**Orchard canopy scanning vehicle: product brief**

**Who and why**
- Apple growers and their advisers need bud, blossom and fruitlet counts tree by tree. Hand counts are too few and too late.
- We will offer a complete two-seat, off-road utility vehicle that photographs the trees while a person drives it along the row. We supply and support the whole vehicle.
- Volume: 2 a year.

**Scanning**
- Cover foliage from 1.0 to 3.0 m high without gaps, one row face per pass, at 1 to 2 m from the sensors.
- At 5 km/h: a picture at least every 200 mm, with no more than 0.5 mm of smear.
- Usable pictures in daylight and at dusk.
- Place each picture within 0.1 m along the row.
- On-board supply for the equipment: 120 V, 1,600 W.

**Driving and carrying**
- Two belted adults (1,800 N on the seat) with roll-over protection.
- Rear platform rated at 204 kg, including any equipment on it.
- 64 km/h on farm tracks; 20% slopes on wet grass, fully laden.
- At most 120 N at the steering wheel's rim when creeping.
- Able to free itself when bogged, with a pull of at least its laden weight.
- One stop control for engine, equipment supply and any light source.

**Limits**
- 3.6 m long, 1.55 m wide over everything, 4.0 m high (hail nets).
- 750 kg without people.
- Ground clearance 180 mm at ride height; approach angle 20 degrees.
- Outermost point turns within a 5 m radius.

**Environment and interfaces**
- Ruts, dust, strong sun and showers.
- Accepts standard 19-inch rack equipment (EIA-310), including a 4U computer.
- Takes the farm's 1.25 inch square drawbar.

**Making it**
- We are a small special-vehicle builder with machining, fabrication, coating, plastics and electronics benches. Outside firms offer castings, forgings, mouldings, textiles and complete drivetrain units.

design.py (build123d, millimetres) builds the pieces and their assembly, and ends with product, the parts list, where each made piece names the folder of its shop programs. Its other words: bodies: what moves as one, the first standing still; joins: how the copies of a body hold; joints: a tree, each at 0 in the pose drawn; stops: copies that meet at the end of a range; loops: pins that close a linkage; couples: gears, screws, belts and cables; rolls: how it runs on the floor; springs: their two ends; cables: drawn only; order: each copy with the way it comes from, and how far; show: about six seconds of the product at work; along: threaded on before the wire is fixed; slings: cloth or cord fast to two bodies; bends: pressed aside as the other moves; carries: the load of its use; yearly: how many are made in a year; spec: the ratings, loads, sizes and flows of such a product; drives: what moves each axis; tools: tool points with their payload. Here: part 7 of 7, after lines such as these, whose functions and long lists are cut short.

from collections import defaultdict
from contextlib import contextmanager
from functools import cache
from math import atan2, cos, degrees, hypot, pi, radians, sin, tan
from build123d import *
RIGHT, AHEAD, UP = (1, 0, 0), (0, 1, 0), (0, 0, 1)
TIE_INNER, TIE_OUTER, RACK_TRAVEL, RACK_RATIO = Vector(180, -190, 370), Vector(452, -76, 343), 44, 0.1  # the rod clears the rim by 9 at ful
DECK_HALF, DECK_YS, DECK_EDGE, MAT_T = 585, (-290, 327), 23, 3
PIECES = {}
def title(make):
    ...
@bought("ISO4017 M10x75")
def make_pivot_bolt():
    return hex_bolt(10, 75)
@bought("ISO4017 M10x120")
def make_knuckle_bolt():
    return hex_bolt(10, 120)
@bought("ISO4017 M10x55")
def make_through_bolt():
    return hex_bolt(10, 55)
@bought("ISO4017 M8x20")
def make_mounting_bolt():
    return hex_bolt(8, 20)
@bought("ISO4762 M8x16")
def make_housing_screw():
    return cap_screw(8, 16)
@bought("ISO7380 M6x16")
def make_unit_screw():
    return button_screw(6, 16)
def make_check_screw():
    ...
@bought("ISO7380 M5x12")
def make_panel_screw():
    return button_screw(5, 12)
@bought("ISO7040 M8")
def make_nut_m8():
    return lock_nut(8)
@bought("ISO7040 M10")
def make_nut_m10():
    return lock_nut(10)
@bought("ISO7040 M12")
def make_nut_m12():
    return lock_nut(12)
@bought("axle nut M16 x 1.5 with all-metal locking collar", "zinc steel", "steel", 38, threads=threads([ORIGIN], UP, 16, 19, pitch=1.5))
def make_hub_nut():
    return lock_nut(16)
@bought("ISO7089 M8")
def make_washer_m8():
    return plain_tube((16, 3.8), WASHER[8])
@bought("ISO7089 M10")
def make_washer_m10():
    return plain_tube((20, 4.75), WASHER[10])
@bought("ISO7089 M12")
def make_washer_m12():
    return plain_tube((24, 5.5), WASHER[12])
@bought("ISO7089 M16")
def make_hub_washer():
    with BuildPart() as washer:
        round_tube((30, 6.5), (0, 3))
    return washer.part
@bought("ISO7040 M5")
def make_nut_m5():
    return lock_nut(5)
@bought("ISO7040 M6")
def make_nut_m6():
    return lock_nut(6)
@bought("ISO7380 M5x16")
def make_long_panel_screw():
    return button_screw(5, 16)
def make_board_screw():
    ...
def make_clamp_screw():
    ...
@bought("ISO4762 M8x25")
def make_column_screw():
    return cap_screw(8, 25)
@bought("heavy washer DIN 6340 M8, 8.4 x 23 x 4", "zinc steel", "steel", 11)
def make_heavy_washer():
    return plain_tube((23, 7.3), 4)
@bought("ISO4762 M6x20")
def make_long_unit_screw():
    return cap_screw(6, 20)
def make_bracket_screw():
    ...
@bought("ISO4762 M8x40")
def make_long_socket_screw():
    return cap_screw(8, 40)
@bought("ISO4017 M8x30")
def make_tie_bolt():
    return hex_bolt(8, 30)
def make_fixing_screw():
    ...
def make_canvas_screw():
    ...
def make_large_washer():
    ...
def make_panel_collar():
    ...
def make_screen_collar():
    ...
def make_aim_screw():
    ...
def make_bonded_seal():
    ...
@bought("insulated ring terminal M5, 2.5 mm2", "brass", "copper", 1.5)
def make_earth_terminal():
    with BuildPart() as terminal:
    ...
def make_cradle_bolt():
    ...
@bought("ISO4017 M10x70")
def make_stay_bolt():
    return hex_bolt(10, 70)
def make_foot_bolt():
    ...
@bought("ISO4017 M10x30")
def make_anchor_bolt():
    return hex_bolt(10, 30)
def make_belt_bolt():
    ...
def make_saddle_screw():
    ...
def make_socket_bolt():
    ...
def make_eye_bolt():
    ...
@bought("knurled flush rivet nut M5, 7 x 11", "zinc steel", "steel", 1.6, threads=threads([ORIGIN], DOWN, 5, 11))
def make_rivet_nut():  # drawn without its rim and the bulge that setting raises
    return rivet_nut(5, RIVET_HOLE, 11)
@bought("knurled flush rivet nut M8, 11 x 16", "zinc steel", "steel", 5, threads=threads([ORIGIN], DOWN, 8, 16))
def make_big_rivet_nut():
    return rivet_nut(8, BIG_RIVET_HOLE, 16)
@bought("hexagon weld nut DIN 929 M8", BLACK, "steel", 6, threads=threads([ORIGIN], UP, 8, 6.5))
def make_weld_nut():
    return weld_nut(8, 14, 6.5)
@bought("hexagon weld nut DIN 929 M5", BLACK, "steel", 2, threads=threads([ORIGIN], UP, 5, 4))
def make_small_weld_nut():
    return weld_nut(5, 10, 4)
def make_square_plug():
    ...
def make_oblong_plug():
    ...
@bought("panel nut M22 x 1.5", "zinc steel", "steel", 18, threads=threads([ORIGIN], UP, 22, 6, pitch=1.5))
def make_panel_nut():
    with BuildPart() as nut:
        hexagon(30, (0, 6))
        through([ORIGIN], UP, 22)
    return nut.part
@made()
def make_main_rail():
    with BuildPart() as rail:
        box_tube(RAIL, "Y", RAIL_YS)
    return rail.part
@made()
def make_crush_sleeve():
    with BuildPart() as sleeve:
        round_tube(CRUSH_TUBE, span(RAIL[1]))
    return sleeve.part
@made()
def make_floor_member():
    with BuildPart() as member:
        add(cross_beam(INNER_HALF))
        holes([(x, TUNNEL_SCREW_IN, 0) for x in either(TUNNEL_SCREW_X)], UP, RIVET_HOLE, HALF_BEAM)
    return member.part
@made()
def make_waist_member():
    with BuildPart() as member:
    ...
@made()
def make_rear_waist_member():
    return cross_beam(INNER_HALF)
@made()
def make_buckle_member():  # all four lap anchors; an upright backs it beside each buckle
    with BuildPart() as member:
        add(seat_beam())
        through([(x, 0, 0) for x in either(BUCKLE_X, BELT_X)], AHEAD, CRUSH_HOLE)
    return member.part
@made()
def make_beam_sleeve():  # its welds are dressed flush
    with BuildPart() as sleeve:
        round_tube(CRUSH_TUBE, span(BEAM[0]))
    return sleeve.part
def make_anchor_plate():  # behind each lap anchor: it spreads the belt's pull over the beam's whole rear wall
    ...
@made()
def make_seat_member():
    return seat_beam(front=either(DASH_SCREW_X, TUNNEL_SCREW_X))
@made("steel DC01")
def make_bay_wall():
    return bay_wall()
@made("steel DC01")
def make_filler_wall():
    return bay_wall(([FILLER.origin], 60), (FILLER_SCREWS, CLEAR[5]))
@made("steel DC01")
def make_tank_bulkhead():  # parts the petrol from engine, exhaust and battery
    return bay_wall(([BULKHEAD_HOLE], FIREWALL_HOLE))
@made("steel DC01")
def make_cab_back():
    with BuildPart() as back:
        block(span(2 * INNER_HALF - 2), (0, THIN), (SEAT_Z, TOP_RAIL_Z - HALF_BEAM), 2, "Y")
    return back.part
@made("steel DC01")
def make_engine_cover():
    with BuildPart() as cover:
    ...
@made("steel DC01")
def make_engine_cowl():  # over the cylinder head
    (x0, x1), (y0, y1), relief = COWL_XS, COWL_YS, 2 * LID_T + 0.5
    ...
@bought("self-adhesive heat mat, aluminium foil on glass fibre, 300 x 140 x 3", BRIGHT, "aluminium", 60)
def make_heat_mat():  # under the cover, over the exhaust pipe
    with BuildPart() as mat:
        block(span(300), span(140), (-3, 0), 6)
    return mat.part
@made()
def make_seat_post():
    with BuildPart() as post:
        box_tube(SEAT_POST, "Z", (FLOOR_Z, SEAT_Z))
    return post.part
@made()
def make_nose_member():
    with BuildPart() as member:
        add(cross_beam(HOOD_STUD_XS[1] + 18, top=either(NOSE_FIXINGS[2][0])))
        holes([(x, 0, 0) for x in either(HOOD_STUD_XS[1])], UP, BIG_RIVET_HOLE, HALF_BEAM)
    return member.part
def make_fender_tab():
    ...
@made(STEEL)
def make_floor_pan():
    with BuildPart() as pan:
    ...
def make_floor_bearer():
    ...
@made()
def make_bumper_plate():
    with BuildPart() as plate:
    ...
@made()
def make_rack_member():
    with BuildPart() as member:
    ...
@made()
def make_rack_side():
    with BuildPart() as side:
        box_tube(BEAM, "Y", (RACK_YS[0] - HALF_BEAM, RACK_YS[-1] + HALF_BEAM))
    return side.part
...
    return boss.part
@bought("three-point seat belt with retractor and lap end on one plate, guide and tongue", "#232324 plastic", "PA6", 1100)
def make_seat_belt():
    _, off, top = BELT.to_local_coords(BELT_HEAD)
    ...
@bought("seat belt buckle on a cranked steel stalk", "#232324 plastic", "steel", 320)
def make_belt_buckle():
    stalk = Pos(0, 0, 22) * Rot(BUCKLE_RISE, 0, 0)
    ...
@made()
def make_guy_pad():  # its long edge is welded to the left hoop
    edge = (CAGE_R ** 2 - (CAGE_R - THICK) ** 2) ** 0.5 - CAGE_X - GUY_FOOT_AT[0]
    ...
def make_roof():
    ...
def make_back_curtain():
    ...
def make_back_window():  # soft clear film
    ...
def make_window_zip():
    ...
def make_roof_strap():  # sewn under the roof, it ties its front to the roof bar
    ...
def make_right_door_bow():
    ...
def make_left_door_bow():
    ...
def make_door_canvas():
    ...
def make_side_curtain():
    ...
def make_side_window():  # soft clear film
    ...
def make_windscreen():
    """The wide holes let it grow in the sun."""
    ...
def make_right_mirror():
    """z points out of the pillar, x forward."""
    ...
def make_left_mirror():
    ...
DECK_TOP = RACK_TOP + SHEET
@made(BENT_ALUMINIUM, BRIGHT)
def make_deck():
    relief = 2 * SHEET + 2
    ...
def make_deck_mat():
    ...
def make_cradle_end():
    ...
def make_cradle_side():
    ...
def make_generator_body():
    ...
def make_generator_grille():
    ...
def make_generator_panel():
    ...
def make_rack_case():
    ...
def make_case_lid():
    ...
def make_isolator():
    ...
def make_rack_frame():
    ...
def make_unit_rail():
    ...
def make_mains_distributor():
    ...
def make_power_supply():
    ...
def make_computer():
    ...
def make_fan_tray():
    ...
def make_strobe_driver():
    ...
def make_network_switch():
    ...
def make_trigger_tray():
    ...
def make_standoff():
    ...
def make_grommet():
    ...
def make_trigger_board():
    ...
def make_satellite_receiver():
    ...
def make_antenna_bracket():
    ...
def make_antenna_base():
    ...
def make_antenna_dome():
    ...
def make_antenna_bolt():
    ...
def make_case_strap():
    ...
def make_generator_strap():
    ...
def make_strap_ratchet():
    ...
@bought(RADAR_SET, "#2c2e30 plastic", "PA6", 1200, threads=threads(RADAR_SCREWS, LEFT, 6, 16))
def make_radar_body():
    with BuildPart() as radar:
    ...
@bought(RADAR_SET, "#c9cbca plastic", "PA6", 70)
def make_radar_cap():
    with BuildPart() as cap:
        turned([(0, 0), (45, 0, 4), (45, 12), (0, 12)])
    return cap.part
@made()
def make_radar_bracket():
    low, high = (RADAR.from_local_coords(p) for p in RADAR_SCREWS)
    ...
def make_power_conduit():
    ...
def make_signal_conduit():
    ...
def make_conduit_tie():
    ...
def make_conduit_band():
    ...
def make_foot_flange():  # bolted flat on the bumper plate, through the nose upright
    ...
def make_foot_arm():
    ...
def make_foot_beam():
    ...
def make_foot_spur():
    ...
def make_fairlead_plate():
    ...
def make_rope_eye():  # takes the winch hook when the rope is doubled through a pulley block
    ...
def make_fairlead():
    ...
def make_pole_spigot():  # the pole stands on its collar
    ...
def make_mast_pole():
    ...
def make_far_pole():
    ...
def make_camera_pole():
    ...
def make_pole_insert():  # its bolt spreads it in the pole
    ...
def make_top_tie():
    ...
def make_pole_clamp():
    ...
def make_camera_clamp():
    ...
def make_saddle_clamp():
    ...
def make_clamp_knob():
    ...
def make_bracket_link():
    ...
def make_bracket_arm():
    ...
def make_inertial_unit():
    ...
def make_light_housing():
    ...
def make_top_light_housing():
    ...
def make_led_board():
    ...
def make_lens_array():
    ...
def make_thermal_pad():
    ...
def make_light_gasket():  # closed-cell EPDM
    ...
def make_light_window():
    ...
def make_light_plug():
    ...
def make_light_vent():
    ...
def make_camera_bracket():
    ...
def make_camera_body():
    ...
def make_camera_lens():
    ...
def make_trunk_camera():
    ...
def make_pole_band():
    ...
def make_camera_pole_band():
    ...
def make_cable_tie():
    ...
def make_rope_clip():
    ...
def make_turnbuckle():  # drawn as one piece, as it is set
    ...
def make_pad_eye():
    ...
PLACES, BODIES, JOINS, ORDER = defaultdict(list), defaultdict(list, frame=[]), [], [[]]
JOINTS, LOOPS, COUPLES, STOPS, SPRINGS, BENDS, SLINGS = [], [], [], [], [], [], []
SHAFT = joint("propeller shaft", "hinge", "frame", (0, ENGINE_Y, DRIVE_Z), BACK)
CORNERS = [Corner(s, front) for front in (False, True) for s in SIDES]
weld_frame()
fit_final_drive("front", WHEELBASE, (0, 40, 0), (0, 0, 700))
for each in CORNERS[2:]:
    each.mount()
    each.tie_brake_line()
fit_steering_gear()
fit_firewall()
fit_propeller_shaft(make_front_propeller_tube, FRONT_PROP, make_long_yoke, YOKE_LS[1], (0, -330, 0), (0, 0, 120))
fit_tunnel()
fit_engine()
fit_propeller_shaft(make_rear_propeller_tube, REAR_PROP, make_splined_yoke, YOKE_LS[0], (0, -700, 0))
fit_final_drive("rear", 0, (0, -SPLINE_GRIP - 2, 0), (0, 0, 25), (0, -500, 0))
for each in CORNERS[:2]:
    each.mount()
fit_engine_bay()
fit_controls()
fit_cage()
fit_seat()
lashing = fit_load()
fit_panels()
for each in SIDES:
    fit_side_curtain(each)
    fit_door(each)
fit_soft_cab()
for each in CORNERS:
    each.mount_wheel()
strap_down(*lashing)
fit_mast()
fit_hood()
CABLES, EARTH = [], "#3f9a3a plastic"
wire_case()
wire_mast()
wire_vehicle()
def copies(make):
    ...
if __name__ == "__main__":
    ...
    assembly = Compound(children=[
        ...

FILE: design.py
        *copies(make_deck_mat),  # Deck mat
        *copies(make_cradle_side),  # Cradle side
        *copies(make_cradle_end),  # Cradle end
        *copies(make_square_plug),  # Square plug
        *copies(make_eye_bolt),  # Eye bolt
        *copies(make_cradle_bolt),  # Cradle bolt
        *copies(make_wheel_guard),  # Wheel guard
        *copies(make_right_fender),  # Right fender
        *copies(make_left_fender),  # Left fender
        *copies(make_tail_panel),  # Tail panel
        *copies(make_tail_lamp),  # Tail lamp
        *copies(make_front_fender),  # Front fender
        *copies(make_grille),  # Grille
        *copies(make_headlamp),  # Headlamp
        *copies(make_hood),  # Hood
        *copies(make_conduit_tie),  # Conduit tie
        *copies(make_side_curtain),  # Side curtain
        *copies(make_right_mirror),  # Right mirror
        *copies(make_door_surround),  # Door surround
        *copies(make_door_stile),  # Door stile
        *copies(make_door_rail),  # Door rail
        *copies(make_hinge_plate),  # Hinge plate

        *copies(make_latch_plate),  # Latch plate
        *copies(make_right_door_bow),  # Right door bow
        *copies(make_door_canvas),  # Door canvas
        *copies(make_side_window),  # Side window
        *copies(make_canvas_screw),  # Canvas screw
        *copies(make_right_door),  # Right door
        *copies(make_hinge_post_leaf),  # Hinge post leaf
        *copies(make_hinge_door_leaf),  # Hinge door leaf
        *copies(make_fixing_screw),  # Fixing screw
        *copies(make_latch_body),  # Latch body
        *copies(make_latch_lever),  # Latch lever
        *copies(make_latch_bolt),  # Latch bolt
        *copies(make_latch_handle),  # Latch handle
        *copies(make_latch_collar),  # Latch collar
        *copies(make_left_mirror),  # Left mirror
        *copies(make_left_door_bow),  # Left door bow
        *copies(make_left_door),  # Left door
        *copies(make_windscreen),  # Windscreen
        *copies(make_large_washer),  # Large washer
        *copies(make_back_curtain),  # Back curtain
        *copies(make_back_window),  # Back window
        *copies(make_window_zip),  # Window zip
        *copies(make_roof),  # Roof
        *copies(make_roof_strap),  # Roof strap
        *copies(make_conduit_band),  # Conduit band
        *copies(make_power_conduit),  # Power conduit
        *copies(make_signal_conduit),  # Signal conduit
        *copies(make_rear_rim),  # Rear rim
        *copies(make_rear_tyre),  # Rear tyre
        *copies(make_wheel_nut),  # Wheel nut
        *copies(make_front_rim),  # Front rim
        *copies(make_front_tyre),  # Front tyre
        *copies(make_rack_case),  # Rack case
        *copies(make_case_lid),  # Case lid
        *copies(make_antenna_bracket),  # Antenna bracket
        *copies(make_antenna_base),  # Antenna base
        *copies(make_antenna_dome),  # Antenna dome
        *copies(make_antenna_bolt),  # Antenna bolt
        *copies(make_rack_frame),  # Rack frame
        *copies(make_mains_distributor),  # Mains distributor
        *copies(make_power_supply),  # Power supply
        *copies(make_computer),  # Computer
        *copies(make_fan_tray),  # Fan tray
        *copies(make_strobe_driver),  # Strobe driver
        *copies(make_network_switch),  # Network switch
        *copies(make_trigger_tray),  # Trigger tray
        *copies(make_standoff),  # Standoff
        *copies(make_grommet),  # Grommet
        *copies(make_trigger_board),  # Trigger board
        *copies(make_satellite_receiver),  # Satellite receiver
        *copies(make_board_screw),  # Board screw
        *copies(make_isolator),  # Isolator
        *copies(make_generator_body),  # Generator body
        *copies(make_generator_grille),  # Generator grille
        *copies(make_generator_panel),  # Generator panel
        *copies(make_strap_ratchet),  # Strap ratchet
        *copies(make_case_strap),  # Case strap
        *copies(make_generator_strap),  # Generator strap
        *copies(make_foot_flange),  # Foot flange
        *copies(make_foot_arm),  # Foot arm
        *copies(make_foot_beam),  # Foot beam
        *copies(make_foot_spur),  # Foot spur
        *copies(make_pole_spigot),  # Pole spigot
        *copies(make_oblong_plug),  # Oblong plug
        *copies(make_foot_bolt),  # Foot bolt
        *copies(make_mast_pole),  # Mast pole
        *copies(make_socket_bolt),  # Socket bolt
        *copies(make_far_pole),  # Far pole
        *copies(make_camera_pole),  # Camera pole
        *copies(make_pole_clamp),  # Pole clamp
        *copies(make_clamp_screw),  # Clamp screw
        *copies(make_trunk_camera),  # Trunk camera
        *copies(make_light_housing),  # Light housing
        *copies(make_bonded_seal),  # Bonded seal
        *copies(make_thermal_pad),  # Thermal pad
        *copies(make_led_board),  # Led board
        *copies(make_lens_array),  # Lens array
        *copies(make_light_vent),  # Light vent
        *copies(make_light_plug),  # Light plug
        *copies(make_light_gasket),  # Light gasket
        *copies(make_light_window),  # Light window
        *copies(make_camera_bracket),  # Camera bracket
        *copies(make_camera_clamp),  # Camera clamp
        *copies(make_clamp_knob),  # Clamp knob
        *copies(make_camera_body),  # Camera body
        *copies(make_camera_lens),  # Camera lens
        *copies(make_bracket_link),  # Bracket link
        *copies(make_bracket_arm),  # Bracket arm
        *copies(make_inertial_unit),  # Inertial unit
        *copies(make_bracket_screw),  # Bracket screw
        *copies(make_top_light_housing),  # Top light housing
        *copies(make_pad_eye),  # Pad eye
        *copies(make_turnbuckle),  # Turnbuckle
        *copies(make_pole_insert),  # Pole insert
        *copies(make_top_tie),  # Top tie
        *copies(make_pole_band),  # Pole band
        *copies(make_camera_pole_band),  # Camera pole band
        *copies(make_cable_tie),  # Cable tie
        *copies(make_rope_clip),  # Rope clip
        *copies(make_anchor_plate),  # Anchor plate
        *copies(make_floor_bearer),  # Floor bearer
        *copies(make_check_lug),  # Check lug
        *copies(make_hood_socket),  # Hood socket
        *copies(make_fender_tab),  # Fender tab
        *copies(make_hose_clip),  # Hose clip
        *copies(make_frame_hose_guide),  # Frame hose guide
        *copies(make_arm_hose_guide),  # Arm hose guide
        *copies(make_brake_pipe_tie),  # Brake pipe tie
        *copies(make_rack_gaiter),  # Rack gaiter
        *copies(make_strobe_switch),  # Strobe switch
        *copies(make_belt_bolt),  # Belt bolt
        *copies(make_right_lamp_seat),  # Right lamp seat
        *copies(make_left_lamp_seat),  # Left lamp seat
        *copies(make_threaded_insert),  # Threaded insert
        *copies(make_aim_spring),  # Aim spring
        *copies(make_aim_screw),  # Aim screw
        *copies(make_panel_collar),  # Panel collar
        *copies(make_screen_collar),  # Screen collar
        *copies(make_bottom_door_rail),  # Bottom door rail
        *copies(make_front_door_stile),  # Front door stile
        *copies(make_door_boss),  # Door boss
        *copies(make_check_strap),  # Check strap
        *copies(make_check_screw),  # Check screw
        *copies(make_unit_rail),  # Unit rail
        *copies(make_fairlead_plate),  # Fairlead plate
        *copies(make_rope_eye),  # Rope eye
        *copies(make_fairlead),  # Fairlead
        *copies(make_winch_hook),  # Winch hook
        *copies(make_winch_rope),  # Winch rope
        *copies(make_saddle_clamp),  # Saddle clamp
        *copies(make_saddle_screw),  # Saddle screw
        *copies(make_hood_stud),  # Hood stud
    ])


def ride(*angles):
    """The four lower arms' angles: rear right, rear left, front right, front left."""
    return {corner.arm: angle for corner, angle in zip(CORNERS, angles)}


product = {
    "name": "Orchard canopy scanning vehicle",
    "yearly": 2,

    "pieces": {title(make): PIECES[title(make)] for make in PLACES},
    # Wheel nuts lock in their cones and the other bolts' nuts are self-locking; screws in tapped holes and rivet nuts go in with medium thread locker, which is not listed as a join
    "bodies": BODIES, "joins": JOINS, "joints": JOINTS, "loops": LOOPS, "couples": COUPLES, "stops": STOPS, "springs": SPRINGS, "bends": BENDS, "slings": SLINGS,
    "rolls": {"along": AHEAD, "wheels": [[c.wheel, c.tyre] for c in CORNERS], "driven_by": CORNERS[0].wheel},
    # About 35 N m at the crank, through the primary drive and first gear; the speed is 64 km/h in fifth.
    "drives": [{"joint": SHAFT, "by": ["Engine-1", "Engine output-1"], "rated": 260, "peak": 300, "speed": 10500, "brake": True}],
    # Supply rails
    #   120 V, 13 A: generator and its breaker, yellow cord, mains distributor with ground-fault breaker; cords to the computer (4.6 A), power supply (4.5 A) and switch (0.5 A).
    #   Earth: all mains cords have three cores; green leads bond the generator to the vehicle's frame, and both rack frames to the mains distributor.
    #   24 V, 20 A: fused power supply; leads to the strobe driver (0.5 A mean), fan tray (0.5 A) and display (0.5 A).
    #   12 V, 5 A: fused power supply; leads to the trigger board (which feeds the radar, 0.25 A) and the satellite receiver (0.25 A).
    #   48 V over Ethernet: switch to three cameras, the trunk camera and the inertial unit (23 W), all through the signal conduit.
    #   12 V, 18 Ah: vehicle battery, charged by the engine; a 200 A terminal fuse to starter and winch, a 30 A one to the controller, and its fuses to injection, fuel pump, fan, lamps, key and meter.
    # Drivers and inputs
    #   Four lights: one channel of the strobe driver each, through the power conduit: regulated pulses of 20 A, 0.2 ms long, ten a second (0.2% of the time).
    #     Ten strings of ten LEDs take 31 V with their resistors, and the lead 3 V, of the bank's 48 V; 80000 lm through 50 degree lenses give about 45000 lux at 1.5 m, at 1.3 W mean.
    #   Trigger board: radar pulses and the receiver's second pulse in; four strobe and four camera triggers out. The antenna's coaxial lead goes to the receiver.
    #   Stop button: its three contacts cut the engine's ignition at the controller, the generator's ignition, and the strobe trigger at the trigger board.
    #   Throttle sensor: lead to the controller. Brakes: one circuit of the tandem master cylinder feeds the two front calipers, the other the caliper on the rear pinion.
    #   Hand levers: pull cables to the rear caliper's parking lever and to the front final drive's dog clutch.
    "cables": CABLES,
    "order": ORDER[0],
    "tools": [{"on": "Deck-1", "at": (0, sum(DECK_YS) / 2, DECK_TOP), "payload_kg": 204}],  # the rack's rating, of which case, generator and deck take about 90 kg
    "carries": [{"on": ["Deck-1"], "newtons": 2000}, {"on": ["Bench-1"], "newtons": 1800}],
    "spec": {"grams": 615000,  # an estimate: 460 kg of base vehicle, with soft cab, mast, case and generator
             "size": [1380, 3200, 3520], "volts": 120, "watts": 1600,
             "work": [{"drive": "steering", "by": "arm", "out": "steering rack", "travel": 2 * RACK_TRAVEL, "newtons": 2500}]},
    "show": [{"move": {SHAFT: 400, **ride(0, 0, 0, 0)}, "light": True, "seconds": 1.2, "steady": True},
             {"move": {SHAFT: 700, **ride(0, 8, 8, 0)}, "light": True, "seconds": 0.9, "steady": True},
             {"move": {SHAFT: 1000, **ride(8, 0, 1, 8)}, "light": True, "seconds": 0.9, "steady": True},
             {"move": {SHAFT: 1350, "steering": 320, **ride(0, 0, 1, 1)}, "light": True, "seconds": 1.1, "steady": True},
             {"move": {SHAFT: 1800, "steering": -320, **ride(0, 0, 1, 1)}, "light": True, "seconds": 1.4, "steady": True},
             {"move": {SHAFT: 2050, "steering": 0, **ride(0, 0, 1, 1)}, "seconds": 0.8, "steady": True}],
}
